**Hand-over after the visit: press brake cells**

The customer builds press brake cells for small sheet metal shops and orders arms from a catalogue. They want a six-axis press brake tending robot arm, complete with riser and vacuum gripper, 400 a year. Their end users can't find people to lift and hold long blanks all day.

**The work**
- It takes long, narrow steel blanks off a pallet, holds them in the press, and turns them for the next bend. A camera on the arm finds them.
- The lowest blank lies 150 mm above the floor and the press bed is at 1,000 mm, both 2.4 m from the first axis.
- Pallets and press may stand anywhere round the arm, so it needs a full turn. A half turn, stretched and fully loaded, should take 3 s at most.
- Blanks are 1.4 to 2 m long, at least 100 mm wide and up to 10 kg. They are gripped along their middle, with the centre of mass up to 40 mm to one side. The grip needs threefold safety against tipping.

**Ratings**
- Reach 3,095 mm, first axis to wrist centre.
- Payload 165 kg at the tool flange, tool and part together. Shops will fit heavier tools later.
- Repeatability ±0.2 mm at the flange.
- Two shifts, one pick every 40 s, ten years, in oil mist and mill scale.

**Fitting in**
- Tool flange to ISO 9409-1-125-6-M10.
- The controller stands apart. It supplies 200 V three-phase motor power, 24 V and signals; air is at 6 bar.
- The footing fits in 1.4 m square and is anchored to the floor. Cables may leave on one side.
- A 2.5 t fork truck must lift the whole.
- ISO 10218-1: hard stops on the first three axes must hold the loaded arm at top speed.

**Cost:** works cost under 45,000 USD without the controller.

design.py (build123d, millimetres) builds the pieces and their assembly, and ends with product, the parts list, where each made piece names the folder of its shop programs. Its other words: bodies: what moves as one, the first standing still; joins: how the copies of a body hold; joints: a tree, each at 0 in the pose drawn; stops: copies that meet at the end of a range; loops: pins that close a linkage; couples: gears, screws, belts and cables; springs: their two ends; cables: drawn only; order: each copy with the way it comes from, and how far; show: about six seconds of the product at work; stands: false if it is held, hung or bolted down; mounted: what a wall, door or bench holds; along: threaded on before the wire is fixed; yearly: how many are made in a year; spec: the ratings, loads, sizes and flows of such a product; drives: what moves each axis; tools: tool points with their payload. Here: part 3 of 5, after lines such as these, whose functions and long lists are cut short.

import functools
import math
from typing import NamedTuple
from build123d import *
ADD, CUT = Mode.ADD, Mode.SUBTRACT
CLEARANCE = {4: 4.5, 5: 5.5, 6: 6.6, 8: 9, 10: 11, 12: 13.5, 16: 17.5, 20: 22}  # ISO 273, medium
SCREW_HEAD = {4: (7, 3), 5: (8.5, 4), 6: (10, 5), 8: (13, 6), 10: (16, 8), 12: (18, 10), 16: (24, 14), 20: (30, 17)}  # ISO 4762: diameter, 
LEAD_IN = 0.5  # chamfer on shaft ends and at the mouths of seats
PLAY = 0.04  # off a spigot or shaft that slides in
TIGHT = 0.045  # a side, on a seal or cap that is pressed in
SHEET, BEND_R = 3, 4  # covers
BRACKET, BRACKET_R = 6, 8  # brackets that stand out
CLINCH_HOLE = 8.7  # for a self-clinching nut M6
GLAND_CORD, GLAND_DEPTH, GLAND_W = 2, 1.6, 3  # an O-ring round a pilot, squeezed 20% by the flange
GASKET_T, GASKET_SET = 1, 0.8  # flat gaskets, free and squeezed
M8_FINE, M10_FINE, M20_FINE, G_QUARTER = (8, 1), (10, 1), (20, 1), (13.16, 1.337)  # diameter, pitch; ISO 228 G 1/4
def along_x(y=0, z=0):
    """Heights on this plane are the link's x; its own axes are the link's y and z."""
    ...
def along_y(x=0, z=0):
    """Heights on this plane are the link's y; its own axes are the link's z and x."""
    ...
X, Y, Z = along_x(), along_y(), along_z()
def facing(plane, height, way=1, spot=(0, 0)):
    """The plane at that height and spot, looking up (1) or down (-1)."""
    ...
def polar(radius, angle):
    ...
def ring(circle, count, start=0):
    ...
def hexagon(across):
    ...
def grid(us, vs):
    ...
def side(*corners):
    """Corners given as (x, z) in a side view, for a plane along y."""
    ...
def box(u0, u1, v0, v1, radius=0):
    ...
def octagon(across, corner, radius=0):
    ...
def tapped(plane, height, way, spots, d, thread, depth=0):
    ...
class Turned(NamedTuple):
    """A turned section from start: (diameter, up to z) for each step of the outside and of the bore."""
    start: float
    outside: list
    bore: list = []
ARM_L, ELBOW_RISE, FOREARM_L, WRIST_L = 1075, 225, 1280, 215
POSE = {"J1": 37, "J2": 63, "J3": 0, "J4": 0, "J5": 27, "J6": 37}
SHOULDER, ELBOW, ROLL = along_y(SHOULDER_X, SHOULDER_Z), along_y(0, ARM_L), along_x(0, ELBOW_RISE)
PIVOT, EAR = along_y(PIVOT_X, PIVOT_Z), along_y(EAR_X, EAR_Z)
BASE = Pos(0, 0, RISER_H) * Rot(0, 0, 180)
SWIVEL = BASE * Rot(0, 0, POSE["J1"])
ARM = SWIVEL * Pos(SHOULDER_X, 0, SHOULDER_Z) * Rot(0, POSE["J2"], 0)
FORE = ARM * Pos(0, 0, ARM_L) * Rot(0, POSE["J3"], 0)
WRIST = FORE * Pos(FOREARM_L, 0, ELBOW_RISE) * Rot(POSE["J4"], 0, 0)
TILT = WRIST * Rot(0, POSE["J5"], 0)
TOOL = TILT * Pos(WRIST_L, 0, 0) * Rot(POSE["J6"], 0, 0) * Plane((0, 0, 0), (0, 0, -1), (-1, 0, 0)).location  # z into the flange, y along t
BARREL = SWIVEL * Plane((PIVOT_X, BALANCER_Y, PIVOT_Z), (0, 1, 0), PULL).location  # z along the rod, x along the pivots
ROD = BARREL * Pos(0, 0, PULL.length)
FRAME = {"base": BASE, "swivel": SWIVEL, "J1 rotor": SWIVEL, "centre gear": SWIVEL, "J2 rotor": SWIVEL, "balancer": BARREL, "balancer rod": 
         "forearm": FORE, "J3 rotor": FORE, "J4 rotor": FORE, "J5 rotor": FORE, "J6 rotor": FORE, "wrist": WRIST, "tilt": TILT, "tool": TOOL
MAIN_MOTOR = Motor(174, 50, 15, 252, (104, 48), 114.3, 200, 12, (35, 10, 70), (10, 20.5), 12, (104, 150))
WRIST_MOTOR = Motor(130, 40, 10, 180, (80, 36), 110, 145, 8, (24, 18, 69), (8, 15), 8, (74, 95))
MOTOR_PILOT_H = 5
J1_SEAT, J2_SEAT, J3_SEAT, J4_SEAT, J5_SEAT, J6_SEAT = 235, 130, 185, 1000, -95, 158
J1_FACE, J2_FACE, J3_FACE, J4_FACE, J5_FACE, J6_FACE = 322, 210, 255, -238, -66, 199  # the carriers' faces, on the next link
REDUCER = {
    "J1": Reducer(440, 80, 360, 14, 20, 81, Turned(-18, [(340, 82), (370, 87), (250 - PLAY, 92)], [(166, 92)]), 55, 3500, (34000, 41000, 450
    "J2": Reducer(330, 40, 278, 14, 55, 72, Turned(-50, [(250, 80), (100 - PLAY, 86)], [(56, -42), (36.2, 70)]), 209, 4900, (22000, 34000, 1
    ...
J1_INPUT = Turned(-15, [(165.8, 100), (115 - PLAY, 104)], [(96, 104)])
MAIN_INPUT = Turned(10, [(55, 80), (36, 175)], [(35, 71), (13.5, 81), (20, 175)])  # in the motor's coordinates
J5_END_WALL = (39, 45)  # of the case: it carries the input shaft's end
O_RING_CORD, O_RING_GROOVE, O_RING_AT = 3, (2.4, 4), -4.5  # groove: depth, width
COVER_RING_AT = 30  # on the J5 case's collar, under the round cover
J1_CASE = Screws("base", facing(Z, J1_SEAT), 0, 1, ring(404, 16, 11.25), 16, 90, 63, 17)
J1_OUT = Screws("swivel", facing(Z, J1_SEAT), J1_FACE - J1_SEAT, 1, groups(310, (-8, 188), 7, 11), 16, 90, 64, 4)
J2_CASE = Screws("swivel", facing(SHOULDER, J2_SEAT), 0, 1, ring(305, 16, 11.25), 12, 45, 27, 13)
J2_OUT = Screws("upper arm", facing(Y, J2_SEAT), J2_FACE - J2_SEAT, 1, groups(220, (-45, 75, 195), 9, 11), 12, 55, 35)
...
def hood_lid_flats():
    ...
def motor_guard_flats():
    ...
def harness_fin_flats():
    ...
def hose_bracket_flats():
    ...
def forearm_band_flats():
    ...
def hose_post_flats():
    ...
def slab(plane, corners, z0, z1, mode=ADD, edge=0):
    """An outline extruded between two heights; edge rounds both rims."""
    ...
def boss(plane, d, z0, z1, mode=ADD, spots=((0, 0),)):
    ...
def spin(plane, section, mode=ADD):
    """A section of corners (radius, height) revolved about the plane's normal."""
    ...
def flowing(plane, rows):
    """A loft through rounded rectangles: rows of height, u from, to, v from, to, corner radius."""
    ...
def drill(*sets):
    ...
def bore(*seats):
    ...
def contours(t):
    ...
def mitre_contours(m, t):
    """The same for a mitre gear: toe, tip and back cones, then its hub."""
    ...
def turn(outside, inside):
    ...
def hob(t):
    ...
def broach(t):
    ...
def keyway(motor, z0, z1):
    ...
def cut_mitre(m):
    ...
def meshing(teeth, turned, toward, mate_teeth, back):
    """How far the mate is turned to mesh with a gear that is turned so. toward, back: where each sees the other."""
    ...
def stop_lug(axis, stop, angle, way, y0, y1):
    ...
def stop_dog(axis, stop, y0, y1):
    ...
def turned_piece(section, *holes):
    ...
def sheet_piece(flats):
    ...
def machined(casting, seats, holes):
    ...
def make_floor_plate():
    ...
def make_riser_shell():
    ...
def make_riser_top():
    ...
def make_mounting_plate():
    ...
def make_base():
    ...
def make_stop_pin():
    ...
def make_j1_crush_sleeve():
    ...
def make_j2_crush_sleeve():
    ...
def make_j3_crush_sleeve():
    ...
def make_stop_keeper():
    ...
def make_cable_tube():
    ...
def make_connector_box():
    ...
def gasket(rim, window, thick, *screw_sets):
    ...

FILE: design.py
def make_box_gasket():
    return gasket(TUNNEL, TUNNEL_ROOM, GASKET_T, BOX_SCREWS, BASE_EARTH)


def make_panel_gasket():
    return gasket(*PANEL_GASKET, PANEL_GASKET_T)


def make_tunnel_seal():
    """A knife cut from its hole to its lower edge lets it onto the harness"""
    with BuildPart() as foam:
        slab(Z, TUNNEL_SEAL, 0, TUNNEL_SEAL_T)
        boss(Z, TUNNEL_SEAL_BORE, 0, TUNNEL_SEAL_T, CUT, [(0, TRUNK_Z)])
    return foam.part


def make_connector_panel():
    return sheet_piece(connector_panel_flats())


def make_backup_board():
    with BuildPart() as board:
        with BuildSketch():
            Rectangle(BOARD_W, BOARD_L)
            with Locations(*BOARD_SCREWS.spots):
                Circle(4.3 / 2, mode=CUT)
        extrude(amount=BOARD_T)
    return board.part


@functools.cache
def swivel_casting():
    with BuildPart() as deck:  # dished underneath, and coved up to the cheeks
        slab(Z, DECK, TABLE_Z0 + 2, 470)
        spin(Z, [(230, TABLE_Z0), (480, DECK_Z0), (900, DECK_Z0), (900, TABLE_Z0)], CUT)
        slab(X, DECK_TROUGH, -300, 600, CUT)
        slab(Y, DECK_BROW, 400, 700, CUT)
        slab(X, box(0, 120, DECK_Z1, 500), -300, 600, CUT)
        slab(X, box(0, 700, DECK_Z1, 500), -300, 165, CUT)
        slab(Y, DECK_RELIEF, *DECK_RELIEF_Y, CUT)
    with BuildPart() as room:
        add(flowing(X, NOSE_ROOM))
        boss(SHOULDER, 324, 0, J2_SEAT, CUT)
    with BuildPart() as swivel:
        spin(Z, [(0, J1_FACE), (190, J1_FACE), (190, TABLE_Z0), (TABLE_D / 2 - 4, TABLE_Z0, 12), (TABLE_D / 2, TABLE_Z1, 10), (0, TABLE_Z1)])
        add(deck.part)
        slab(Y, OUTER_CHEEK, OUTER_CHEEK_Y - CHEEK_T + 3, OUTER_CHEEK_Y - 3, edge=6)
        slab(Y, INNER_CHEEK, INNER_CHEEK_Y + 3, INNER_CHEEK_Y + CHEEK_T - 3, edge=6)
        boss(PIVOT, 118, OUTER_CHEEK_Y - CHEEK_T + 3, OUTER_CHEEK_Y)
        boss(PIVOT, 118, INNER_CHEEK_Y, INNER_CHEEK_Y + CHEEK_T - 3)
        for (x, z0), (_, z1) in CHEEK_PADS:
            slab(Y, box(z1 - 16, z0 + 16, x - 15, x + 15, 12), OUTER_CHEEK_Y - 10, OUTER_CHEEK_Y)
        slab(Y, HORN_PAD, OUTER_CHEEK_Y - 12, HORN_Y)
        slab(Y, RATING_PAD, OUTER_CHEEK_Y - 10, OUTER_CHEEK_Y - 1)
        boss(*DECK_BOSS)
        slab(X, FORK_LEDGE, *FORK_LEDGE_X)
        spin(SHOULDER, SHOULDER_HOUSING)
        add(flowing(X, NOSE))
        slab(J2_MOTOR, box(-88, 88, -88, 88, 14), 0, 40)
        slab(J1_MOTOR, box(-88, 88, -87, 87, 14), 0, 40)
        boss(Z, 136, TABLE_Z1 - 1, SEAL_BOSS_TOP)
        slab(Z, J1_DOG, J1_DOG_Z, 345)
        slab(Z, box(240, J1_NOSE_TIP, -J1_NOSE_W / 2, J1_NOSE_W / 2, 4), J1_DOG_Z, 345)
        for end in J2_ENDS:
            stop_lug(SHOULDER, J2_STOP, *end, *J2_LUG_Y)
        add(room.part, mode=CUT)
        slab(Z, DECK_POCKET, 300, 394, CUT, edge=10)
        boss(*CORE_WINDOW, -200, 240, CUT)
        boss(*HARNESS_GROOVE, -90, 90, CUT)
        slab(Y, CHEEK_WINDOW, INNER_CHEEK_Y, INNER_CHEEK_Y + CHEEK_T, CUT)
        boss(Z, 244, J1_FACE, GEAR_ROOM_TOP, CUT)  # gear room
        boss(Z, 100, J1_FACE, SEAL_BOSS_TOP, CUT)
        boss(J1_MOTOR, 80, 0, J1_PAD_TOP - PINION_FLOOR, CUT)
        boss(SHOULDER, REDUCER["J2"].spigot - 6, J2_ROOM_FLOOR, J2_SEAT, CUT)
        boss(SHOULDER, 66, 0, J2_SEAT, CUT)
        boss(SHOULDER, 150, 42, J2_SEAT, CUT)
    return swivel.part


def make_swivel():
    return machined(swivel_casting(), SWIVEL_SEATS, SWIVEL_HOLES)


def make_centre_gear():
    with BuildPart() as gear:
        turn(*contours(CENTRE_GEAR))
        drill(CENTRE_GEAR_SCREWS.clears, CENTRE_GEAR_SCREWS.sinks)
        hob(J1_GEAR)
    return gear.part


def make_swivel_pinion():
    with BuildPart() as pinion:
        turn(*contours(SWIVEL_PINION))
        keyway(MAIN_MOTOR, SWIVEL_PINION.start, J1_PINION.z1)
        hob(J1_PINION)
    return pinion.part


def make_harness_horn():
    return sheet_piece(harness_horn_flats())


# ---------------------------------------------------------------- balancer

@functools.cache
def barrel_casting():
    with BuildPart() as barrel:
        slab(Z, HEAD_OUTLINE, HEAD_START, BARREL_MOUTH)
        spin(Z, HEAD_BLEND, CUT)
        spin(Z, BARREL_SKIN)
        for z in BARREL_LUGS:
            spin(along_y(0, z), [(0, 170), (27, 170), (21, LUG_TOP, 6), (0, LUG_TOP)])
        spin(Z, BARREL_ROOM, CUT)
        for way in (1, -1):
            boss(facing(X, 0, way), TRUNNION_D, *TRUNNION)
    return barrel.part


def make_balancer_barrel():
    return machined(barrel_casting(), BARREL_SEATS, BARREL_HOLES)


@functools.cache
def front_plate_casting():
    with BuildPart() as plate:
        slab(Z, HEAD_OUTLINE, BARREL_MOUTH - 20, BARREL_MOUTH + PLATE_T - 2, edge=7)
        boss(Z, 600, BARREL_MOUTH - 30, BARREL_MOUTH, CUT)
        boss(Z, 130, BARREL_MOUTH, BARREL_MOUTH + PLATE_T)
        boss(Z, 122, BARREL_MOUTH - 16, BARREL_MOUTH)
        spin(Z, box(SPRING_RING_BORE / 2, PLATE_SPIGOT / 2, BARREL_MOUTH - PLATE_SPIGOT_H, BARREL_MOUTH))
    return plate.part


def spring_seats(floor):
    for groove in SPRING_GROOVES:
        spin(floor, box(*groove, 0, SPRING_SEAT_DEPTH), CUT)


def make_balancer_front_plate():
    with BuildPart() as plate:
        add(machined(front_plate_casting(), [PLATE_SEAT, GREASE_RING], PLATE_HOLES))
        spring_seats(PLATE_GROOVES)
    return plate.part


@functools.cache
def disc_casting():
    with BuildPart() as disc:
        spin(facing(Z, DISC_AT), [(0, -DISC_T), (75, -DISC_T), (DISC_D / 2 - 1, -14, 4), (DISC_D / 2, 0), (0, 0)])
        spin(DISC_GROOVES, box(SPRING_RING_BORE / 2, SPRING_GROOVES[0][0], 0, SPRING_SEAT_DEPTH))
    return disc.part


def make_spring_disc():
    with BuildPart() as disc:
        add(machined(disc_casting(), [DISC_SEAT], [DISC_TOOLING]))
        spring_seats(DISC_GROOVES)
    return disc.part


def make_balancer_rod():
    return turned_piece(ROD_SECTION)


def make_rod_eye():
    with BuildPart() as eye:
        boss(X, EYE_D, -CHEEK_T / 2, CHEEK_T / 2)
        slab(X, EYE_NECK_OUTLINE, -CHEEK_T / 2, CHEEK_T / 2)
        bore(*EYE_SEATS)
        drill(CAP_SCREWS[2].taps, EYE_THREAD, EYE_GREASE)
    return eye.part


def make_guide_bush():
    return turned_piece(BUSH, BUSH_SCREWS.clears, BUSH_GREASE, BUSH_WAY)


def make_balancer_rear_cover():
    with BuildPart() as cover:
        boss(Z, REAR_COVER_D, BARREL_BACK - SHEET, BARREL_BACK)
        drill(REAR_COVER_SCREWS.clears)
    return cover.part


def coil(wire, outside, *_):
    with BuildPart() as spring:
        with BuildSketch():
            Circle(outside / 2)
            Circle(outside / 2 - wire, mode=CUT)
        extrude(amount=SPRING_FITTED)
    return spring.part


def make_outer_spring():
    return coil(*SPRINGS["Outer spring"])


def make_middle_spring():
    return coil(*SPRINGS["Middle spring"])


def make_inner_spring():
    return coil(*SPRINGS["Inner spring"])


def make_pivot_pin():
    return turned_piece(PIVOT_PIN, CAP_SCREWS[0].own.clears, CAP_SCREWS[0].own.sinks, JACKING_THREADS, PIN_GREASE, PIN_WAY)


def make_rod_pin():
    return turned_piece(ROD_PIN, PULLER_THREAD, ROD_PIN_THREADS)


def make_bearing_cap():
    return turned_piece(BEARING_CAP, CAP_SCREWS[0].own.clears, CAP_SCREWS[0].own.sinks)


# ---------------------------------------------------------------- upper arm

@functools.cache
def arm_casting():
    with BuildPart() as room:
        add(flowing(Z, SHANK_ROOM))
        for axis, section in HUB_WALLS:
            spin(axis, section, CUT)
    with BuildPart() as arm:
        add(flowing(Z, SHANK))
        slab(Y, box(-300, 1400, -400, 400), ARM_FACE, ARM_FACE + 50, CUT)
        spin(Y, SHOULDER_HUB)
        spin(ELBOW, ELBOW_HUB)
        slab(Y, EAR_OUTLINE, EAR_Y0, ARM_FACE, edge=8)
        boss(EAR, 80, ARM_FACE - 10, EAR_FACE)
        boss(EAR, EAR_BOSS_D, EAR_BOSS_Y, EAR_Y0 + 10)
        stop_dog(Y, J2_STOP, J2_DOG_Y, 170)
        stop_dog(ELBOW, J3_STOP, J3_DOG_Y, 230)
        boss(Y, 26, ARM_FACE - 8, BOSS_TOP, spots=ARM_BOSSES)
        boss(Y, 22, ARM_FACE - 8, COVER_SCREWS.height, spots=COVER_SCREWS.spots)
        add(room.part, mode=CUT)
        boss(Y, CORE_HOLE_D, 60, 250, CUT, side(*CORE_HOLES))
        for axis, section in ((Y, SHOULDER_DISH), (Y, SHOULDER_POCKET), (ELBOW, ELBOW_DISH), (ELBOW, ELBOW_POCKET)):
            spin(axis, section, CUT)
    return arm.part


def make_upper_arm():
    return machined(arm_casting(), ARM_SEATS, ARM_HOLES)


def make_harness_cover():
    return sheet_piece(harness_cover_flats())


def make_harness_clamp():
    return sheet_piece(harness_clamp_flats())


# ---------------------------------------------------------------- elbow and forearm

@functools.cache
def elbow_casting():
    with BuildPart() as elbow:
        spin(Y, ELBOW_BARREL)
        slab(J3_MOTOR, box(-88, 88, -88, 88, 14), 0, 40)
        slab(X, CASE_OUTLINE, CASE_BACK + 3, CASE_FRONT, edge=5)
        slab(Y, ELBOW_WEB, 88, CASE_HALF - 2, edge=6)
        boss(ROLL, 280, CASE_FRONT - 5, FOREARM_ROOT)
        for plane in WRIST_MOTORS.values():
            slab(plane, box(-66, 66, -66, 66, 12), 0, 10)
        for way in (1, -1):
            slab(Y, box(226, 329, 154, 176, 8), *sorted((way * (CASE_SIDE - 15), way * CASE_SIDE)))
        slab(Y, box(238, 292, 205, 233, 8), CASE_SIDE - 15, CASE_SIDE)
        slab(Y, HOOD_PAD, CASE_SIDE - 20, CASE_SIDE)
        boss(ROLL, 48, CASE_BACK + 1, CASE_BACK + 10)
        slab(Z, box(152, 241, -38, 38, 8), CASE_TOP - 12, CASE_TOP)
        for end in J3_ENDS:
            stop_lug(Y, J3_STOP, *end, *J3_LUG_Y)
        slab(Y, WEB_POCKET, 100, 160, CUT, edge=6)
        slab(Y, CASE_POCKET, 120, 160, CUT, edge=6)
        slab(X, [(70, 26, 14), (110, 26, 14), (110, 130, 12), (70, 92, 14)], 172, 260, CUT, edge=8)
        boss(*CABLE_WAY, CASE_BACK, FOREARM_ROOT, CUT)
        slab(X, BACK_POCKET, CASE_BACK - 10, 220, CUT, edge=6)
        spin(ROLL, GEAR_ROOM, CUT)
        for plane in WRIST_MOTORS.values():
            spin(plane, [(0, 0), (37, 0), (37, 72, 2), (18, 72), (18, 84, 3), (0, 84)], CUT)
        boss(Y, REDUCER["J3"].spigot - 6, J3_ROOM_FLOOR, J3_SEAT, CUT)
        boss(Y, 66, 50, J3_SEAT, CUT)
        boss(Y, 150, 97, J3_SEAT, CUT)
    return elbow.part

def make_elbow_housing():
    return machined(elbow_casting(), ELBOW_SEATS, ELBOW_HOLES)


@functools.cache
def forearm_casting():
    with BuildPart() as forearm:
        spin(ROLL, FOREARM_SECTION)
        for x in PAD_XS:
            slab(Z, box(x - 13, x + 13, -36, 36, 12), ELBOW_RISE + 66, FOREARM_PAD_TOP)
        for grease in J4_GREASE:
            boss(grease.plane, 22, 92, grease.height)
    return forearm.part


def make_forearm():
    return machined(forearm_casting(), FOREARM_SEATS, FOREARM_HOLES)


def elbow_pinion(kind):
    with BuildPart() as pinion:
        turn(*contours(PINION[kind]))
        keyway(WRIST_MOTOR, 0, PINION_L)
        hob(PINION_TEETH[kind])
    return pinion.part


def make_end_pinion():
    return elbow_pinion("End")


def make_middle_pinion():
    return elbow_pinion("Middle")


def elbow_gear(axis):
    with BuildPart() as gear:
        turn(*contours(GEAR[axis]))
        drill(*PRESS_HOLES.get(axis, []))
        broach(GEAR_SPLINE[axis])
        hob(GEAR_TEETH[axis])
    return gear.part


def make_j4_gear():
    return elbow_gear("J4")


def make_j5_gear():
    return elbow_gear("J5")


def make_j6_gear():
    return elbow_gear("J6")


def drive_tube(axis):
    with BuildPart() as tube:
        turn(*contours(TUBE[axis]))
        broach(TUBE_SOCKET[axis])
        hob(TUBE_SPLINE[axis])
    return tube.part


def make_j4_drive_tube():
    return drive_tube("J4")


def make_j5_drive_tube():
    return drive_tube("J5")


def make_j6_drive_tube():
    return drive_tube("J6")


def make_motor_hood():
    return sheet_piece(motor_hood_flats())


def make_hood_lid():
    return sheet_piece(hood_lid_flats())


def make_motor_guard():
    return sheet_piece(motor_guard_flats())


def make_harness_fin():
    return sheet_piece(harness_fin_flats())


# ---------------------------------------------------------------- wrist

@functools.cache
def wrist_casting():
    with BuildPart() as wrist:
        spin(X, NECK_SKIN)
        slab(X, box(-55, 55, -30, 30, 20), -170, -10)
        spin(Y, KNUCKLE_SKIN)
        spin(X, NECK_ROOM, CUT)
        spin(Y, KNUCKLE_ROOM, CUT)
    return wrist.part


def make_wrist_body():
    return machined(wrist_casting(), WRIST_SEATS, [*WRIST_HOLES, FORK_TRUNNION_SCREWS.taps])


@functools.cache
def tilt_casting():
    with BuildPart() as fork:
        slab(Y, GEAR_ARM, FORK_IN, FORK_OUT)
        slab(Y, REDUCER_ARM, J5_SEAT + 4, J5_FACE - 2)
        spin(Y, [(0, J5_SEAT), (110, J5_SEAT), (110, J5_FACE - 2, 8), (0, J5_FACE - 2)])
        slab(X, NOSE_PLATE, J6_SEAT - 22, J6_SEAT)
        spin(CROSS, [(0, -35), (35, -35, 14), (35, FORK_IN + 5), (0, FORK_IN + 5)])
        spin(X, [(0, CROSS_X), (33, CROSS_X), (58, J6_SEAT - 20), (0, J6_SEAT - 20)])
        spin(CROSS, [(0, -28), (27, -28, 10), (27, 12), (30, 15), (30, 37), (27, 40), (27, FORK_OUT), (0, FORK_OUT)], CUT)
        spin(X, [(0, CROSS_X), (24, CROSS_X), (24, CROSS_X + 12), (32, CROSS_X + 20), (32, J6_SEAT), (0, J6_SEAT)], CUT)
        boss(Y, FORK_SEAL[1] - 6, FORK_IN, FORK_OUT, CUT)
    return fork.part


def make_tilting_housing():
    return machined(tilt_casting(), TILT_SEATS, TILT_HOLES)


def mitre_gear(teeth, section, shaft=None, socket=None):
    with BuildPart() as gear:
        turn(*mitre_contours(teeth, section))
        cut_mitre(teeth)
        hob(shaft) if shaft else broach(socket)
    return gear.part


def make_hollow_mitre_shaft():
    return mitre_gear(LARGE_MITRE, HOLLOW_MITRE, shaft=HOLLOW_MITRE_SPLINE)


def make_input_mitre_shaft():
    return mitre_gear(SMALL_MITRE, INPUT_MITRE, shaft=INPUT_MITRE_SPLINE)


def make_mitre_shaft():
    return mitre_gear(SMALL_MITRE, MITRE_SHAFT, shaft=MITRE_SHAFT_SPLINE)


def make_j5_mitre_gear():
    return mitre_gear(LARGE_MITRE, J5_MITRE, socket=J5_MITRE_SPLINE)


def make_j6_mitre_gear():
    return mitre_gear(SMALL_MITRE, J6_MITRE, socket=J6_MITRE_SPLINE)


def make_side_gear():
    with BuildPart() as gear:
        turn(*contours(SIDE_GEAR))
        broach(SIDE_SPLINE)
        hob(SIDE_TEETH)
    return gear.part


def make_bearing_sleeve():
    return turned_piece(SLEEVE, SLEEVE_PULLER)


def make_fork_trunnion():
    return turned_piece(FORK_TRUNNION, SLEEVE_PULLER, FORK_TRUNNION_SCREWS.own.clears, FORK_TRUNNION_SCREWS.own.sinks)


def make_wrist_side_cover():
    with BuildPart() as cover:
        slab(Y, SIDE_COVER, FORK_OUT + GASKET_SET, FORK_OUT + SIDE_COVER_SCREWS.grip)
        drill(SIDE_COVER_SCREWS.clears, SIDE_COVER_PORTS)
    return cover.part


def make_side_cover_gasket():
    return gasket(SIDE_COVER, GASKET_WINDOW, GASKET_T, SIDE_COVER_SCREWS)


def make_wrist_round_cover():
    with BuildPart() as cover:
        turn(*ROUND_COVER)
        drill(ROUND_COVER_SCREWS.own.clears)
    return cover.part


def make_tool_flange():
    return turned_piece(TOOL_FLANGE, *TOOL_FLANGE_HOLES)


# ---------------------------------------------------------------- hose pack and gripper

def make_hose_bracket():
    return sheet_piece(hose_bracket_flats())


def make_hose_outrigger():
    with BuildPart() as outrigger:
        slab(X, OUTRIGGER, HOOD_BACK - BRACKET, HOOD_BACK)
        drill(*OUTRIGGER_HOLES)
    return outrigger.part


def make_forearm_band():
    return sheet_piece(forearm_band_flats())


def make_hose_post():
    return sheet_piece(hose_post_flats())


def make_gripper_adapter():
    return turned_piece(ADAPTER, *ADAPTER_HOLES)


def make_gripper_plate():
    with BuildPart() as plate:
        slab(Z, TOOL_PLATE, BEAM_TOP, TOOL_PLATE_TOP)
        bore(TOOL_PLATE_PILOT)
        drill(*TOOL_PLATE_HOLES)
    return plate.part


def beam_outline():
    """A profile of 100 x 100 with two T-slots of 10 in each side."""
    half_slot = [(SLOT_MOUTH / 2, 0), (SLOT_MOUTH / 2, SLOT_LIP), (SLOT_W / 2, SLOT_LIP), (SLOT_W / 2, SLOT_DEPTH)]
    edge = [(2 - BEAM / 2, 0)] + [(at + way * u, v) for at in (-SLOT_PITCH / 2, SLOT_PITCH / 2) for way in (-1, 1) for u, v in half_slot[::-way]] + [(BEAM / 2 - 2, 0)]
    return [tuple(Vector(u, v - BEAM / 2).rotate(Axis.Z, 90 * k))[:2] for k in range(4) for u, v in edge]


def make_gripper_beam():
    with BuildPart() as beam:
        slab(Z, beam_outline(), -BEAM_L / 2, BEAM_L / 2)
        slab(Z, octagon(BEAM_CORE, 6), -BEAM_L / 2, BEAM_L / 2, CUT)
    return beam.part


def make_gripper_stay():
    with BuildPart() as stay:
        slab(X, box(-STAY_W / 2, STAY_W / 2, -STAY_T / 2, STAY_T / 2), STAY_X0, BAR_SCREWS.height)
        drill(*STAY_HOLES)
    return stay.part


def make_vacuum_bar():
    with BuildPart() as bar:
        slab(Y, box(-BAR_H, 0, -BAR_W / 2, BAR_W / 2), -BAR_L / 2, BAR_L / 2)
        boss(Y, GALLERY_D, -BAR_L / 2, BAR_L / 2, CUT, [(GALLERY_Z, 0)])
        drill(*BAR_HOLES)
    return bar.part


# ---------------------------------------------------------------- bought units

def socket_spot(m):
    return polar((m.cap[0] + 24) / 2, -45)


def make_motor_stator(m):
    with BuildPart() as stator:
        slab(Z, box(-m.square / 2, m.square / 2, -m.square / 2, m.square / 2, 12), -m.flange, 0)
        slab(Z, octagon(m.square - 1, m.corner, 8), -m.body, -m.flange)
        boss(Z, m.pilot - PLAY, 0, MOTOR_PILOT_H)
        boss(Z, 22, -m.body - 24, -m.body, spots=[socket_spot(m)])  # keyed plug for power and brake
        boss(Z, m.shaft[0] + 6.1, -m.body, MOTOR_PILOT_H, CUT)
        boss(Z, m.rotor[0] + 1.5, -28 - m.rotor[1], -22, CUT)
        boss(Z, m.cap[0] - 6, -m.body, 45 - m.body, CUT)
        boss(Z, CLEARANCE[m.screw], -m.flange, 0, CUT, ring(m.circle, 4, 45))
    return stator.part


def motor_end_thread(m):
    return tapped(Z, m.shaft[2], 1, [(0, 0)], m.end_screw, 2.5 * m.end_screw)


def make_motor_rotor(m):
    d, shoulder, end = m.shaft
    with BuildPart() as rotor:
        turn(*contours(Turned(-m.body - 12, [(40, -m.body - 10), (12, -m.body), (d + 6, -25 - m.rotor[1]), (m.rotor[0], -25), (d + 6, shoulder), (d - PLAY / 2, end)])))
        slab(Z, box(0, m.key[1], PLAY / 2 - m.key[0] / 2, m.key[0] / 2 - PLAY / 2), shoulder + 4, end - 4)
        drill(motor_end_thread(m))
    return rotor.part


def make_motor_brake(m):
    return turned_piece(Turned(-m.body, [(m.cap[0] - 6, 45 - m.body)], [(m.shaft[0] + 6.5, 45 - m.body)]))


def make_encoder_cap(m):
    d, length = m.cap
    with BuildPart() as cap:
        spin(facing(Z, -m.body, -1), [(d / 2 - 5, 0), (d / 2, 0), (d / 2 - 2, length, 8), (0, length), (0, length - 4), (d / 2 - 5, length - 4, 5)])
        boss(along_y(0, -m.body - length / 2), 18, -d / 2 - 10, 4 - d / 2)  # keyed plug
    return cap.part


def make_encoder_board(m):
    with BuildPart() as board:
        boss(facing(Z, -m.body, -1), m.cap[0] - 10, 14, 15.6)
    return board.part


def make_reducer_case(axis, screws, *more):
    r, (deep, wide) = REDUCER[axis], O_RING_GROOVE
    body = max(d for d, _ in r.carrier.outside[:2] if d < r.spigot)
    outside = [(r.spigot - 10, -r.spigot_l), (r.spigot - PLAY, O_RING_AT - wide / 2), (r.spigot - 2 * deep, O_RING_AT + wide / 2), (r.spigot - PLAY, 0), (r.d, r.flange), (r.spigot - PLAY, r.collar)]
    return turned_piece(Turned(-r.back, outside, [(body + 0.1, r.collar)]), screws.own.clears, screws.own.sinks, *more)


def make_closed_reducer_case():
    r = REDUCER["J5"]
    with BuildPart() as case:
        add(make_reducer_case("J5", J5_CASE, ROUND_COVER_SCREWS.own.taps))
        turn(*contours(Turned(r.collar - 2, [(r.spigot - 6, J5_END_WALL[1])], [(136, J5_END_WALL[0]), (32.2, J5_END_WALL[1])])))
        boss(Z, 18, *J5_END_WALL, CUT, J5_OUT.spots)
        spin(facing(Z, COVER_RING_AT), box(r.spigot / 2 - O_RING_GROOVE[0], r.spigot / 2 + 1, -O_RING_GROOVE[1] / 2, O_RING_GROOVE[1] / 2), CUT)
    return case.part


def make_splined_input(section, teeth):
    with BuildPart() as shaft:
        turn(*contours(section))
        hob(teeth)
    return shaft.part


def make_input_gear():
    with BuildPart() as gear:
        turn(*contours(MAIN_INPUT))
        keyway(MAIN_MOTOR, MAIN_INPUT.start, MAIN_MOTOR.shaft[2])
    return gear.part


def make_o_ring(axis):
    with BuildPart() as o_ring:
        with Locations((0, 0, O_RING_AT)):
            Torus(REDUCER[axis].spigot / 2 - O_RING_GROOVE[0] + O_RING_CORD / 2, O_RING_CORD / 2)
    return o_ring.part


def make_gland_ring(d):
    with BuildPart() as o_ring:
        with Locations((0, 0, -GLAND_DEPTH / 2)):
            Torus((d + GLAND_CORD) / 2, GLAND_CORD / 2)
    return o_ring.part


def raceway(size):
    """The inner ring's shoulder and raceway diameters, and how far the balls or needles stand back from the faces."""
    d, outside, wide = BEARINGS[size]
    return d + 0.3 * (outside - d), d + (0.3 if size.startswith("NA") else 0.2) * (outside - d), 1.5


def make_inner_ring(size):
    (d, _, wide), (shoulder, race, back) = BEARINGS[size], raceway(size)
    return turned_piece(Turned(0, [(shoulder, back - PLAY / 2), (race, wide - back + PLAY / 2)] * (race < shoulder) + [(shoulder, wide)], [(d, wide)]))


def make_outer_ring(size):
    """With its balls or needles."""
    (d, outside, wide), (_, race, back) = BEARINGS[size], raceway(size)
    land = d + 0.75 * (outside - d)
    return turned_piece(Turned(0, [(outside, wide)], [(land, back), (race + PLAY, wide - back), (land, wide)]))


def make_joint_ball():
    with BuildPart() as ball:
        Sphere(BALL_D / 2)
        Cylinder(BALL_D, BALL_JOINT_W[0], mode=Mode.INTERSECT)
        Cylinder(BALL_JOINT[0] / 2, BALL_D, mode=CUT)
        Cylinder(BALL_JOINT[0] / 2 + 1, PIN_WAY.d, mode=CUT)  # grease groove and hole
        boss(Y, 3, 0, BALL_D, CUT)
    return ball.part


def make_joint_race():
    with BuildPart() as race:
        Cylinder(BALL_JOINT[1] / 2, BALL_JOINT_W[1])
        chamfer(race.edges().filter_by(GeomType.CIRCLE), LEAD_IN)
        Sphere(BALL_D / 2 + PLAY, mode=CUT)
    return race.part


def make_lip_seal(d, outside, wide):
    with BuildPart() as seal:
        spin(Z, [(d / 2 + 1, 0), (outside / 2 + TIGHT, 0), (outside / 2 + TIGHT, wide), (outside / 2 - 2, wide), (outside / 2 - 2, 2), (d / 2 + 3, 2), (d / 2 + 2, wide - 1), (d / 2, wide - 1), (d / 2, wide - 3)])
    return seal.part


def make_circlip(size):
    groove, thick, wide, lug = CIRCLIPS[size]
    with BuildPart() as clip:
        with BuildSketch():
            with Locations((-0.2 * wide, 0)):
                Circle(groove / 2 + 0.8 * wide)
            Rectangle(size, 2.8 * lug, align=(Align.MIN, Align.CENTER))
            Circle(groove / 2 + lug, mode=Mode.INTERSECT)
            Circle(groove / 2, mode=CUT)
            Rectangle(size, 0.8 * lug, align=(Align.MIN, Align.CENTER), mode=CUT)
            with Locations(*grid([math.sqrt((groove + lug) ** 2 / 4 - (0.9 * lug) ** 2)], (-0.9 * lug, 0.9 * lug))):
                Circle(1, mode=CUT)
        extrude(amount=thick)
    return clip.part


def make_washer(d, outside, thick):
    with BuildPart() as washer:
        with BuildSketch():
            Circle(outside / 2)
            Circle(d / 2, mode=CUT)
        extrude(amount=thick)
    return washer.part


@functools.cache
def make_screw(d, length):
    head, key = SCREW_HEAD[d]
    with BuildPart() as screw:
        spin(Z, [(0, -length), (d / 2 - 0.6, -length), (d / 2, 0.6 - length), (d / 2, 0), (head / 2, 0), (head / 2, 0.9 * d), (head / 2 - 0.09 * d, d), (0, d)])
        slab(Z, hexagon(key), 0.45 * d, d, CUT)
    return screw.part


def make_taper_plug(size):
    """DIN 906; its taper of 1 in 16 is drawn parallel"""
    with BuildPart() as plug:
        boss(Z, size[0], -8, 0)
        slab(Z, hexagon(size[0] / 2), -4, 0, CUT)
    return plug.part


def make_clinch_nut():
    with BuildPart() as nut:
        spin(Z, [(3, -0.9), (CLINCH_HOLE / 2, -0.9), (CLINCH_HOLE / 2, 0), (5.5, 0), (5.5, 4), (3, 4)])
    return nut.part


def make_ring_terminal_terminal():
    with BuildPart() as terminal:
        with BuildSketch():
            Circle(RING_TERMINAL_B / 2)
            with Locations((RING_TERMINAL_F / 2 - 0.1, 0)):
                Rectangle(RING_TERMINAL_F - 0.2, 0.85 * RING_TERMINAL_BARREL)  # the neck, which runs into the barrel
            Circle(RING_TERMINAL_HOLE / 2, mode=Mode.SUBTRACT)
        extrude(amount=RING_TERMINAL_T)
        with BuildSketch(Plane.YZ.offset(RING_TERMINAL_F - 0.8)):
            with Locations((0, RING_TERMINAL_BARREL / 2)):
                Circle(RING_TERMINAL_BARREL / 2)
                Circle(RING_TERMINAL_BARREL / 2 - RING_TERMINAL_T, mode=Mode.SUBTRACT)
        extrude(amount=RING_TERMINAL_BARRELL)
    return terminal.part


def make_ring_terminal_sleeve():
    with BuildPart() as sleeve:
        with BuildSketch(Plane.YZ.offset(RING_TERMINAL_F)):
            with Locations((0, RING_TERMINAL_BARREL / 2)):
                Circle(RING_TERMINAL_SLEEVE / 2)
                Circle(RING_TERMINAL_BARREL / 2 + 0.03, mode=Mode.SUBTRACT)
        extrude(amount=RING_TERMINAL_H)
        fillet(sleeve.edges().filter_by(GeomType.CIRCLE).group_by(Axis.X)[-1].sort_by(SortBy.RADIUS)[-1], 0.2)
    return sleeve.part


def make_edge_bush():
    r = CABLE_TUBE.bore[0][0] / 2
    with BuildPart() as bush:
        spin(Z, [(r - 2, -12), (r + 0.3, -12), (r + 0.3, 0), (r + 5, 0), (r + 5, 4, 2), (r - 2, 4, 4)])
    return bush.part


def make_clamp_liner():
    return make_washer(HARNESS_D, HARNESS_D + 2 * LINER_T, HARNESS_CLAMP_W)


def clip_band(d):
    boss(along_x(0, CLIP_RISE), d + 6, -10, 10)
    slab(Z, hexagon(13), 0, CLIP_RISE - d / 2)
    boss(along_x(0, CLIP_RISE), d + 0.4, -10, 10, CUT)


def make_harness_clip():
    with BuildPart() as clip:
        clip_band(HARNESS_D)
        drill(CLIP_THREAD)
    return clip.part


def make_trunk_clip():
    with BuildPart() as clip:
        clip_band(TRUNK_D)
        boss(Z, 8, -10, 0)
    return clip.part


def make_nut(d, across, thick):
    with BuildPart() as nut:
        with BuildSketch():
            RegularPolygon(across / 2, 6, major_radius=False)
            Circle(d / 2, mode=CUT)
        extrude(amount=thick)
    return nut.part


def make_board_spacer():
    with BuildPart() as spacer:
        slab(Z, ring(8, 6), 0, SPACER_H)
        boss(Z, 4, -5, 0)
        drill(SPACER_THREAD)
    return spacer.part


def make_dowel(d, length):
    return turned_piece(Turned(0, [(d, length)]))


def make_diamond_pin(d, length, shank):
    """Its head is relieved to two lands, on +y and -y."""
    with BuildPart() as pin:
        turn(*contours(Turned(0, [(d + DIAMOND_FIT, shank), (d - PLAY, length)])))
        for way in (1, -1):
            relief = [(DIAMOND_LAND / 2, d / 2), (d / 3, 0), (DIAMOND_LAND / 2, -d / 2), (d, -d / 2), (d, d / 2)]
            slab(Z, [(way * u, way * v) for u, v in relief], shank, length, CUT)
    return pin.part


def make_buffer(d, high, stud):
    return turned_piece(Turned(-stud, [(stud, 0), (d, high)]))

def make_grease_nipple_nipple():
    lean = math.radians(GREASE_NIPPLE_ANGLE)
    along = (math.sin(lean), 0, math.cos(lean))
    with BuildPart() as nipple:
        Cylinder(GREASE_NIPPLE_D / 2, GREASE_NIPPLE_DEEP, align=(Align.CENTER, Align.CENTER, Align.MAX))
        chamfer(nipple.edges().group_by(Axis.Z)[0], 0.6)
        with BuildSketch():
            RegularPolygon(GREASE_NIPPLE_AF / 2, 6, major_radius=False, rotation=30)  # a flat faces +x
        extrude(amount=GREASE_NIPPLE_BODY)
        with BuildSketch(Plane(origin=(0, 0, GREASE_NIPPLE_Z), x_dir=(along[2], 0, -along[0]), z_dir=(0, -1, 0))):  # half the head
            f = GREASE_NIPPLE_OUT
            Polygon((0, 0), (3, 0), (3, f), (2.45, f + 1.4), (2.45, f + 2.8), (GREASE_NIPPLE_HEAD / 2, f + 3.8), (GREASE_NIPPLE_HEAD / 2, f + 4.9), (1.6, f + 7.5), (0, f + 7.5), align=None)
        revolve(axis=Axis((0, 0, GREASE_NIPPLE_Z), along))
        with Locations(Plane(origin=(0, 0, GREASE_NIPPLE_Z), x_dir=(along[2], 0, -along[0]), z_dir=along).offset(GREASE_NIPPLE_OUT + 7.5)):
            Cylinder(1, 1, mode=Mode.SUBTRACT)
            with Locations((0, 0, -0.9)):
                Sphere(0.9)  # the ball that closes it
        with Locations((0, 0, -GREASE_NIPPLE_DEEP)):
            Cylinder(1.25, GREASE_NIPPLE_DEEP + GREASE_NIPPLE_Z, align=(Align.CENTER, Align.CENTER, Align.MIN), mode=Mode.SUBTRACT)
    return nipple.part


def make_push_in_fitting():
    with BuildPart() as fitting:
        turn(*contours(Turned(-7, [(G_QUARTER[0], 0), (16.8, 21), (14, FITTING_H)], [(7.5, 3), (10.2, FITTING_H)])))
        slab(Z, hexagon(17), 0, 3)
        boss(Z, 7.5, 0, 3, CUT)
    return fitting.part


def make_bulkhead_union():
    with BuildPart() as union:
        turn(*contours(Turned(-UNION_IN, [(16.8, -14), (M20_FINE[0], 0), (16.8, UNION_OUT)], [(10.2, UNION_OUT)])))
        slab(Z, hexagon(24), 0, 5)
        boss(Z, 10.2, 0, 5, CUT)
    return union.part


def make_panel_socket(c):
    """Its frame and modules are drawn as one block"""
    fixing, half, end = SOCKET_SCREWS[c].own, SOCKET_W / 2, c.length / 2
    with BuildPart() as socket:
        with BuildSketch():
            RectangleRounded(SOCKET_W, c.pitch + 10, 4)
        extrude(amount=fixing.grip)
        slab(Z, box(-half, half, -end, end, 5), fixing.grip, 28)
        slab(Z, box(-17, 17, 1 - c.window / 2, c.window / 2 - 1, 2), -SOCKET_IN, 0)
        for turned in (0, 180):
            across = facing(X.rotated((0, 0, turned)), 0, 1, (end, 0))
            slab(across, box(12, 18, 18, 30), -22, 22)
            for way in (1, -1):
                slab(across, SOCKET_LEVER, *sorted((22 * way, 25 * way)))
            boss(across, 10, -27, 27, spots=[(-28, 20)])
        drill(fixing.clears)
    return socket.part


def make_cable_plug(c):
    end = c.length / 2
    with BuildPart() as plug:
        slab(X, [(-end, 28), (end, 28), (end, 60, 20), (36, 108, 10), (-36, 108, 10), (-end, 60, 20)], -SOCKET_W / 2, SOCKET_W / 2)
        slab(Z, ring(46, 6, 30), 108, 120)
        boss(Z, 36, 120, PLUG_OUT)
    return plug.part


def make_battery_case():
    with BuildPart() as case:
        slab(Z, box(-62, 62, -44, 44, 6), 0, 4)
        slab(Z, box(-39, 39, -39, 39, 5), -CELL_L, 0)
        boss(Z, CELL_D + 1.4, 4 - CELL_L, 4, CUT, CELLS)
        drill(BATTERY_SCREWS.own.clears, BATTERY_LID_SCREWS.own.taps)
    return case.part


def make_battery_lid():
    with BuildPart() as lid:
        slab(Z, box(-42, 42, -42, 42, 6), 4, 8)
        drill(BATTERY_LID_SCREWS.own.clears)
    return lid.part


def make_cell():
    return turned_piece(Turned(0, [(CELL_D, CELL_L - 2), (9, CELL_L)]))


def make_camera():
    with BuildPart() as camera:
        slab(Z, box(-41, 41, -12, 12, 4), 0, 6)
        slab(X, [(-12, 0), (12, 0), (12, 44), (30, 60), (20, 75), (-12, 60)], -20, 20)
        slab(Z, box(-28, 28, 4, 64, 6), 52, 150)
        boss(Z, 40, 150, 162, spots=[(0, 34)])
        drill(CAMERA_SCREWS.own.clears)
    return camera.part


def half_collar(way, d):
    r, w, axis = CLAMP_D / 2, CLAMP_W / 2, along_x(0, CLAMP_RISE)
    spin(axis, [(0, -w), (r, -w, 3), (r, 8 - w), (r - 5, 10 - w), (r - 5, w - 10), (r, w - 8), (r, w, 3), (0, w)])
    slab(Z, box(-8, 8, -r - 15, r + 15, 6), CLAMP_RISE - 22, CLAMP_RISE + 8)
    boss(axis, d, -w, w, CUT)
    boss(facing(Z, CLAMP_RISE, -way), 2 * CLAMP_D, 0, CLAMP_D, CUT)


def make_hose_clamp(d):
    with BuildPart() as clamp:
        half_collar(-1, d)
        slab(Z, box(-42, 42, -22, 22, 6), 0, 6)
        slab(Z, box(-16, 16, -18, 18, 6), 0, CLAMP_RISE - HOSE_D / 2 - 5)
        drill(HOSE_CLAMP_SCREWS[0].own.clears, CLAMP_CAP_SCREWS[0].own.taps)
    return clamp.part


def make_hose_clamp_cap(d):
    with BuildPart() as cap:
        half_collar(1, d)
        drill(CLAMP_CAP_SCREWS[0].own.clears)
    return cap.part


def make_conduit():
    """From the clamp behind the hood through loop, arch and both guides. It is drawn stiff, and without its corrugations"""
    (x, y, z), top = GRIPPED, FIRST_GUIDE.Z
    leaves, arrives = FIRST_GUIDE + (CLAMP_W / 2, 0, 0), SECOND_GUIDE - (CLAMP_W / 2, 0, 0)
    with BuildPart() as conduit:
        with BuildLine():
            tail = Line((x, y, z + CLAMP_W), (x, y, LOOP_Z))
            loop = ThreePointArc(tail @ 1, (x, y / 2, LOOP_Z - LOOP_R), (x, 0, LOOP_Z))
            rise = Line(loop @ 1, (x, 0, top - ARCH_R))
            arch = TangentArc(rise @ 1, (x + ARCH_R, 0, top), tangent=rise % 1)
            level = Line(arch @ 1, leaves)
            fall = TangentArc(leaves, (leaves + arrives) / 2, tangent=level % 1)
            TangentArc(fall @ 1, arrives, tangent=fall % 1)
            Line(arrives, (CONDUIT_END, 0, PROTECTOR_Z))
        with BuildSketch(Plane(tail @ 0)):
            Circle(HOSE_D / 2)
            Circle(HOSE_BORE / 2, mode=CUT)
        sweep()
    return conduit.part


def make_return_spring():
    """Round the conduit's arch, from the collar to the first guide."""
    centre = Vector(GRIPPED.X + ARCH_R, 0, FIRST_GUIDE.Z - ARCH_R)
    rise, arch = centre.Z - COLLAR_Z, math.pi * ARCH_R / 2
    length, closed = rise + arch + FIRST_GUIDE.X - CLAMP_W / 2 - centre.X, RETURN_WIRE + 1
    pitch = (length - RETURN_WIRE - 2 * closed) / (RETURN_TURNS - 2)

    def wound(turns):
        along = RETURN_WIRE / 2 + closed * turns + (pitch - closed) * min(max(turns - 1, 0), RETURN_TURNS - 2) - rise
        out, aside = polar(RETURN_D / 2, 360 * turns)
        back, up = polar(ARCH_R + out, 90 * min(max(along / arch, 0), 1))
        return centre + (max(along - arch, 0) - back, aside, min(along, 0) + up)

    with BuildPart() as spring:
        with BuildLine():
            wire = Spline([wound(k / 16) for k in range(16 * RETURN_TURNS + 1)])
        with BuildSketch(Plane(wire @ 0, z_dir=wire % 0)):
            Circle(RETURN_WIRE / 2)
        sweep(path=Wire([wire.trim(k / RETURN_TURNS, (k + 1) / RETURN_TURNS) for k in range(RETURN_TURNS)]), is_frenet=True)
    return spring.part


def make_spring_collar():
    """Two shells that close on the conduit and on the spring's end coil; drawn as one"""
    inner, outer = (RETURN_D - RETURN_WIRE - 0.3) / 2, (RETURN_D + RETURN_WIRE + 0.3) / 2
    with BuildPart() as collar:
        spin(Z, [(HOSE_D / 2, -24), (52, -24, 3), (52, 8, 2), (outer, 8), (outer, 0), (inner, 0), (inner, 8), (HOSE_D / 2, 8)])
    return collar.part


def make_protector_ring():
    with BuildPart() as protector:
        spin(Z, [(HOSE_D / 2, -22), (57, -22, 16), (57, 22, 16), (HOSE_D / 2, 22)])
    return protector.part


def make_valve_island():
    with BuildPart() as island:
        slab(Z, box(-34, 34, -42, 42, 4), 0, 5)
        slab(Z, box(-32, 32, -24, 24, 4), 5, 30)
        for k in range(4):
            slab(Z, box(-112 + 37 * k, -79 + 37 * k, -22, 22, 3), 44, 100 - 10 * k)
        slab(Z, box(-114, 34, -25, 25, 4), 16, 44)
        drill(VALVE_SCREWS.own.clears)
    return island.part


def make_junction_box():
    with BuildPart() as junction:
        slab(Z, box(-40, 40, -50, 50, 8), -46, 0)
        drill(JUNCTION_SCREWS.own.taps)
    return junction.part


def make_ejector():
    with BuildPart() as ejector:
        slab(Z, box(-54, 54, -40, 40, 4), 0, 5)
        slab(Z, box(-39, 39, -38, 38, 4), 5, 66)
        drill(EJECTOR_SCREWS.own.clears)
    return ejector.part


def make_end_cap():
    with BuildPart() as cap:
        slab(Z, octagon(BEAM, 2), 0, 4)
        slab(Z, octagon(BEAM_CORE + 2 * TIGHT, 6), -12, 0)
        slab(Z, octagon(BEAM_CORE - 6, 5), -12, 0, CUT)
    return cap.part


def make_slot_nut():
    with BuildPart() as nut:
        slab(Z, box(-9.5, 9.5, -11, 11), 0.5 - SLOT_DEPTH, -SLOT_LIP)
        slab(Z, box(0.2 - SLOT_MOUTH / 2, SLOT_MOUTH / 2 - 0.2, -11, 11), -SLOT_LIP, -1)
        boss(Z, 8, -SLOT_DEPTH, 0, CUT)
    return nut.part


def make_vacuum_cup_fitting():
    up, down = (Align.CENTER, Align.CENTER, Align.MIN), (Align.CENTER, Align.CENTER, Align.MAX)
    with BuildPart() as fitting:
        with BuildSketch():
            RegularPolygon(VACUUM_CUP_HEX / 2, 6, major_radius=False)
        extrude(amount=-VACUUM_CUP_HEX_H)
        Cylinder(VACUUM_CUP_DT / 2, VACUUM_CUP_LT, align=up)
        chamfer(fitting.faces().sort_by(Axis.Z)[-1].edges(), VACUUM_CUP_PITCH * 0.6)
        Cylinder(VACUUM_CUP_POST / 2, VACUUM_CUP_HEX_H + VACUUM_CUP_NECK, align=down)  # the spigot in the cup's neck
        with Locations((0, 0, -VACUUM_CUP_HEX_H - 0.5 * VACUUM_CUP_NECK)):  # barb that keeps the cup on
            Cone(VACUUM_CUP_POST / 2, VACUUM_CUP_POST / 2 + VACUUM_CUP_BARB, 0.4 * VACUUM_CUP_NECK, align=down)
        Cylinder(VACUUM_CUP_BORE / 2, 100, mode=Mode.SUBTRACT)
    return fitting.part


def make_vacuum_cup_cup():
    top, low, b = -VACUUM_CUP_HEX_H, -VACUUM_CUP_HEX_H - VACUUM_CUP_H, VACUUM_CUP_POST / 2
    roof, lip = low + VACUUM_CUP_CAVITY, max(0.4, VACUUM_CUP_WALL / 4)
    with BuildPart() as cup:
        with BuildSketch(Plane.XZ):
            with BuildLine():
                Polyline((b, top), (b + VACUUM_CUP_WALL, top), (b + VACUUM_CUP_WALL, top - VACUUM_CUP_NECK * 0.8), (VACUUM_CUP_D * 0.36 + 0.5, roof + VACUUM_CUP_WALL * 0.7), (VACUUM_CUP_D / 2, low + lip), (VACUUM_CUP_D / 2, low), (VACUUM_CUP_D * 0.33, roof), (b, roof), close=True)
            make_face()
        revolve(axis=Axis.Z)
        with Locations((0, 0, top - 0.5 * VACUUM_CUP_NECK)):  # snaps over the spigot's barb
            Cone(b, b + VACUUM_CUP_BARB, 0.4 * VACUUM_CUP_NECK, align=(Align.CENTER, Align.CENTER, Align.MAX), mode=Mode.SUBTRACT)
        if VACUUM_CUP_N:  # pads that keep the sheet from being drawn in
            with Locations((0, 0, roof - VACUUM_CUP_CAVITY * 0.2)), PolarLocations(VACUUM_CUP_D * 0.25, VACUUM_CUP_N):
                Box(VACUUM_CUP_D * 0.14, VACUUM_CUP_D * 0.04, VACUUM_CUP_CAVITY * 0.6)
    return cup.part


def make_part_sensor():
    with BuildPart() as sensor:
        slab(Z, box(-16, 16, -22, 12, 4), 0, 10)
        slab(Z, box(-14, 14, -21, -15), 10, 92)
        slab(Z, box(-20, 20, -70, -13, 4), 88, 124)
        boss(Z, CLEARANCE[8], 0, 10, CUT)
    return sensor.part


# ---------------------------------------------------------------- places

def on(frame, plane=Z, height=0, turned=0, way=1, spot=(0, 0)):
    return frame * facing(plane, height, way, spot).location * Rot(0, 0, way * turned)


J1_PINION_TURN = -meshing(J1_GEAR.count, 0, -90, J1_PINION.count, 90)
PINION_TURN = {axis: meshing(ELBOW_GEAR, 0, angle, ELBOW_PINION, angle + 180) for axis, angle in MOTOR_ANGLE.items()}
J5_INPUT_TURN = meshing(LARGE_MITRE.count, 0, 180, LARGE_MITRE.count, 90)
FIRST_CROSS_TURN = meshing(SMALL_MITRE.count, 0, 0, SMALL_MITRE.count, 270)
SECOND_CROSS_TURN = meshing(SIDE_TEETH.count, FIRST_CROSS_TURN - POSE["J5"], 90, SIDE_TEETH.count, 270)
J6_INPUT_TURN = meshing(SMALL_MITRE.count, SECOND_CROSS_TURN, 90, SMALL_MITRE.count, 0)

MAIN_MOTORS = [on(SWIVEL, J1_MOTOR), on(SWIVEL, J2_MOTOR), on(FORE, J3_MOTOR)]
MAIN_STATORS = [place * Rot(0, 0, angle) for place, angle in zip(MAIN_MOTORS, (-90, 0, 180))]
MAIN_ROTORS = [place * Rot(0, 0, angle) for place, angle in zip(MAIN_MOTORS, (J1_PINION_TURN, 0, 0))]
WRIST_STATORS = [on(FORE, plane) for plane in WRIST_MOTORS.values()]
WRIST_ROTORS = [on(FORE, plane, 0, PINION_TURN[axis]) for axis, plane in WRIST_MOTORS.items()]
PIVOTS = [on(frame, plane) for frame, plane in zip((SWIVEL, SWIVEL, ROD), PIVOT_FACES)]
GEARS, NECK = on(FORE, ROLL, GEARS_AT), on(WRIST, X, way=-1)
MITRE_SHAFTS = [NECK, on(WRIST, Y, 0, FIRST_CROSS_TURN), on(TILT, CROSS, 0, SECOND_CROSS_TURN)]
BEAM_AXIS = along_y(BEAM_X, BEAM_TOP - BEAM / 2)
CONDUIT_CLAMPS, CONDUIT_GUIDES = ([on(FRAME[body], plane) for body, plane in pair] for pair in (HOSE_CLAMPS[::3], HOSE_CLAMPS[1:3]))
BARS = [TOOL * Pos(BAR_X, y, BAR_TOP) for y in BAR_YS]
CUPS = [on(bar, Z, -BAR_H, spot=(0, y)) for bar in BARS for y in CUP_YS]
SLOT_NUTS = [on(TOOL, s.plane, s.height, turned, s.way, spot) for s, turned in ((BEAM_SCREWS, 0), (STAY_SCREWS, 0), (SENSOR_SCREWS, 90)) for spot in s.spots]
EARTH_LUGS = [on(BASE, X, BOX_FLOOR, 0, -1, BASE_EARTH.spots[0]), on(BASE, X, PANEL_EARTH.height, spot=PANEL_EARTH.spots[0])]
CLINCH_SPOTS = [(sheet, s, spot) for sheet, sets in CLINCHED.items() for s in sets for spot in s.spots]
SMALL_PARTS = {  # the body and the plane of each copy
    "Grease nipple": [(name, facing(h.plane, h.height, h.way, spot)) for name, h, nipples in GREASE_PORTS for spot in h.spots[:nipples]],
    "Grease plug": [(name, facing(h.plane, h.height, h.way, spot)) for name, h, nipples in GREASE_PORTS for spot in h.spots[nipples:]],
    "Clinch nut": [(s.body, facing(s.plane, s.height - s.way * SHEET, -s.way, spot)) for _, s, spot in CLINCH_SPOTS],
    **{f"O-ring {d}": [(name, facing(*pilot[:3])) for name, pilot in SEALED_PILOTS if round(pilot.d) == d] for d in GLAND_SIZES}}

SCREW_SETS = [BASE_SCREWS, KEEPER_SCREWS, TUBE_SCREWS, BOX_SCREWS, BASE_EARTH, PANEL_EARTH, BOARD_SCREWS, PANEL_SCREWS, *SOCKET_SCREWS.values(), BATTERY_SCREWS, BATTERY_LID_SCREWS, J1_CASE, CENTRE_GEAR_SCREWS, J1_OUT, J1_MOTOR_SCREWS,
              J2_CASE, J2_OUT, J2_MOTOR_SCREWS, HORN_SCREWS, *CAP_SCREWS, ROD_PIN_SCREWS, HEAD_SCREWS, BUSH_SCREWS, REAR_COVER_SCREWS, COVER_SCREWS, CLAMP_SCREWS,
              J3_CASE, J3_OUT, J3_MOTOR_SCREWS, *WRIST_MOTOR_SCREWS.values(), *SHAFT_SCREWS.values(), FOREARM_SCREWS, *HOOD_SCREWS, *LID_SCREWS, GUARD_SCREWS, CAMERA_SCREWS, FIN_SCREWS,
              J4_CASE, J4_OUT, J5_CASE, J5_OUT, FORK_TRUNNION_SCREWS, ROUND_COVER_SCREWS, SIDE_COVER_SCREWS, J6_CASE, J6_OUT, *CLIP_SCREWS,
              HOSE_BRACKET_SCREWS, OUTRIGGER_SCREWS, BAND_SCREWS, *HOSE_CLAMP_SCREWS, *CLAMP_CAP_SCREWS, VALVE_SCREWS, JUNCTION_SCREWS,
              ADAPTER_SCREWS, TOOL_PLATE_SCREWS, BEAM_SCREWS, STAY_SCREWS, BAR_SCREWS, SENSOR_SCREWS, EJECTOR_SCREWS, POST_SCREWS]


def screws(d, length):
    return [on(FRAME[s.body], s.plane, s.height + s.way * s.grip, 0, s.way, spot) * make_screw(d, length) for s in SCREW_SETS if (s.d, s.length) == (d, length) for spot in s.spots]


def copies(piece, where, height=0):
    return [place * Pos(0, 0, height) * piece for place in where]


def places(piece):
    return [on(FRAME[name], plane) for name, plane in SMALL_PARTS[piece]]


if __name__ == "__main__":
    end_pinion, input_gear = make_end_pinion(), make_input_gear()
    assembly = Compound(children=[
        Pos(0, 0, 0) * make_floor_plate(),  # Floor plate-1
        Pos(0, 0, FLOOR_T) * make_riser_shell(),  # Riser shell-1
        Pos(0, 0, FLOOR_T + SHELL_H) * make_riser_top(),  # Riser top-1
        BASE * make_mounting_plate(),  # Mounting plate-1

        BASE * make_base(),  # Base-1
        on(BASE, Z, -PAD_T, spot=BASE_DOWELS.spots[0]) * make_dowel(BASE_DOWELS.d, BASE_DOWEL_L),  # Base dowel-1
        on(BASE, Z, -PAD_T, DOWEL_LINE, spot=BASE_DOWELS.spots[1]) * make_diamond_pin(BASE_DOWELS.d, BASE_DOWEL_L, PAD_T),  # Base diamond pin-1
        on(BASE, STOP_TOP) * make_stop_pin(),  # Stop pin-1

        on(BASE, STOP_TOP) * make_stop_keeper(),  # Stop keeper-1
        *copies(make_j1_crush_sleeve(), [on(BASE, plane, way=-1) for plane in J1_SLEEVES]),  # J1 crush sleeve
        *copies(make_trunk_clip(), [on(BASE, TUNNEL_CLIP), on(SWIVEL, DECK_CLIP)]),  # Trunk clip
        BASE * make_cable_tube(),  # Cable tube-1
        BASE * make_connector_box(),  # Connector box-1
        on(BASE, X, (BOX_BACK + TUNNEL_END - GASKET_T) / 2) * make_box_gasket(),  # Box gasket-1
        on(BASE, X, BOX_MOUTH + (PANEL_GASKET_SET - PANEL_GASKET_T) / 2) * make_panel_gasket(),  # Panel gasket-1
        on(BASE, X, TUNNEL_SEAL_X) * make_tunnel_seal(),  # Tunnel seal-1
        BASE * make_connector_panel(),  # Connector panel-1
        on(BASE, SOCKET_SCREWS[POWER].plane) * make_panel_socket(POWER),  # Panel socket-1
        on(BASE, SOCKET_SCREWS[POWER].plane) * make_cable_plug(POWER),  # Cable plug-1
        on(BASE, SOCKET_SCREWS[SIGNAL].plane) * make_panel_socket(SIGNAL),  # Signal socket-1
        on(BASE, SOCKET_SCREWS[SIGNAL].plane) * make_cable_plug(SIGNAL),  # Signal plug-1
        on(BASE, BATTERY_SCREWS.plane) * make_battery_case(),  # Battery case-1
        on(BASE, BATTERY_SCREWS.plane) * make_battery_lid(),  # Battery lid-1
        *copies(make_cell(), [on(BASE, BATTERY_SCREWS.plane, spot=spot) for spot in CELLS], 4 - CELL_L),  # Backup cell
        on(BASE, BOARD_SCREWS.plane, turned=180) * make_backup_board(),  # Backup board-1
        *copies(make_board_spacer(), [on(BASE, BOARD_SCREWS.plane, spot=spot) for spot in BOARD_SCREWS.spots], -SPACER_H),  # Board spacer
        *copies(make_washer(6.4, 11, EARTH_WASHER_T), EARTH_LUGS),  # Earth washer
        *copies(make_ring_terminal_terminal(), EARTH_LUGS, EARTH_WASHER_T),  # Earth lug
        *copies(make_ring_terminal_sleeve(), EARTH_LUGS, EARTH_WASHER_T),  # Earth lug sleeve
        on(EARTH_LUGS[1], Z, EARTH_STACK) * make_nut(6, 10, 5.2),  # Earth nut-1
        on(BASE, Z, CABLE_TUBE.bore[0][1]) * make_edge_bush(),  # Edge bush-1
        *copies(make_bulkhead_union(), [on(BASE, X, PANEL_X, way=-1, spot=spot) for spot in AIR_AT]),  # Bulkhead union
        *copies(make_nut(20, 24, 5), [on(BASE, X, PANEL_X + SHEET, spot=spot) for spot in AIR_AT]),  # Bulkhead nut
        on(BASE, J1_CASE.plane) * make_reducer_case("J1", J1_CASE),  # J1 reducer case-1
        on(SWIVEL, J1_OUT.plane) * turned_piece(REDUCER["J1"].carrier, J1_OUT.own.taps),  # J1 reducer carrier-1
        on(SWIVEL, J1_OUT.plane) * turned_piece(J1_INPUT, J1_INPUT_TAPS),  # J1 reducer input-1
        on(BASE, J1_CASE.plane) * make_o_ring("J1"),  # J1 O-ring-1

        SWIVEL * make_swivel(),  # Swivel-1
        SWIVEL * make_centre_gear(),  # Centre gear-1
        on(BASE, Z, 358) * make_inner_ring("6818"),  # Centre bearing inner ring-1
        on(SWIVEL, Z, 358) * make_outer_ring("6818"),  # Centre bearing outer ring-1
        on(SWIVEL, Z, SEAL_BOSS_TOP - 1, way=-1) * make_lip_seal(*LIP_SEALS["Tube seal"]),  # Tube seal-1
        MAIN_ROTORS[0] * make_swivel_pinion(),  # Swivel pinion-1
        on(MAIN_ROTORS[0], Z, SWIVEL_PINION.bore[0][1]) * make_washer(13.5, 44, 4),  # Swivel pinion washer-1
        *copies(make_motor_stator(MAIN_MOTOR), MAIN_STATORS),  # Main motor stator
        *copies(make_motor_rotor(MAIN_MOTOR), MAIN_ROTORS),  # Main motor rotor
        *copies(make_motor_brake(MAIN_MOTOR), MAIN_STATORS),  # Main motor brake
        *copies(make_encoder_cap(MAIN_MOTOR), MAIN_STATORS),  # Main motor encoder
        *copies(make_encoder_board(MAIN_MOTOR), MAIN_STATORS),  # Main encoder board
        SWIVEL * make_harness_horn(),  # Harness horn-1
        on(SWIVEL, J2_CASE.plane) * make_reducer_case("J2", J2_CASE),  # J2 reducer case-1
        on(ARM, J2_OUT.plane) * turned_piece(REDUCER["J2"].carrier, J2_OUT.own.taps),  # J2 reducer carrier-1
        MAIN_ROTORS[1] * input_gear,  # J2 reducer input-1
        on(SWIVEL, J2_CASE.plane) * make_o_ring("J2"),  # J2 O-ring-1
        *copies(make_lip_seal(*LIP_SEALS["Input seal"]), MAIN_MOTORS[1:], 14),  # Input seal
        *copies(make_buffer(*J2_STOP.buffer), [on(SWIVEL, plane) for plane in J2_BUFFERS]),  # J2 stop buffer
        *copies(make_buffer(*J3_STOP.buffer), [on(FORE, plane) for plane in J3_BUFFERS]),  # J3 stop buffer
        *copies(make_j2_crush_sleeve(), [on(SWIVEL, plane, way=-1) for plane in J2_SLEEVES]),  # J2 crush sleeve
        *copies(make_j3_crush_sleeve(), [on(FORE, plane, way=-1) for plane in J3_SLEEVES]),  # J3 crush sleeve
        *copies(make_harness_clip(), [on(FRAME[s.body], s.plane, s.height, turned, -1, s.spots[0]) for s, turned in zip(CLIP_SCREWS, CLIP_TURNS)]),  # Harness clip

        BARREL * make_balancer_barrel(),  # Balancer barrel-1
        BARREL * make_balancer_front_plate(),  # Balancer front plate-1
        BARREL * make_balancer_rear_cover(),  # Balancer rear cover-1
        BARREL * make_guide_bush(),  # Guide bush-1
        on(BARREL, Z, BUSH.bore[-2][1]) * make_lip_seal(45, 55, 7),  # Rod wiper-1
        ROD * make_balancer_rod(),  # Balancer rod-1
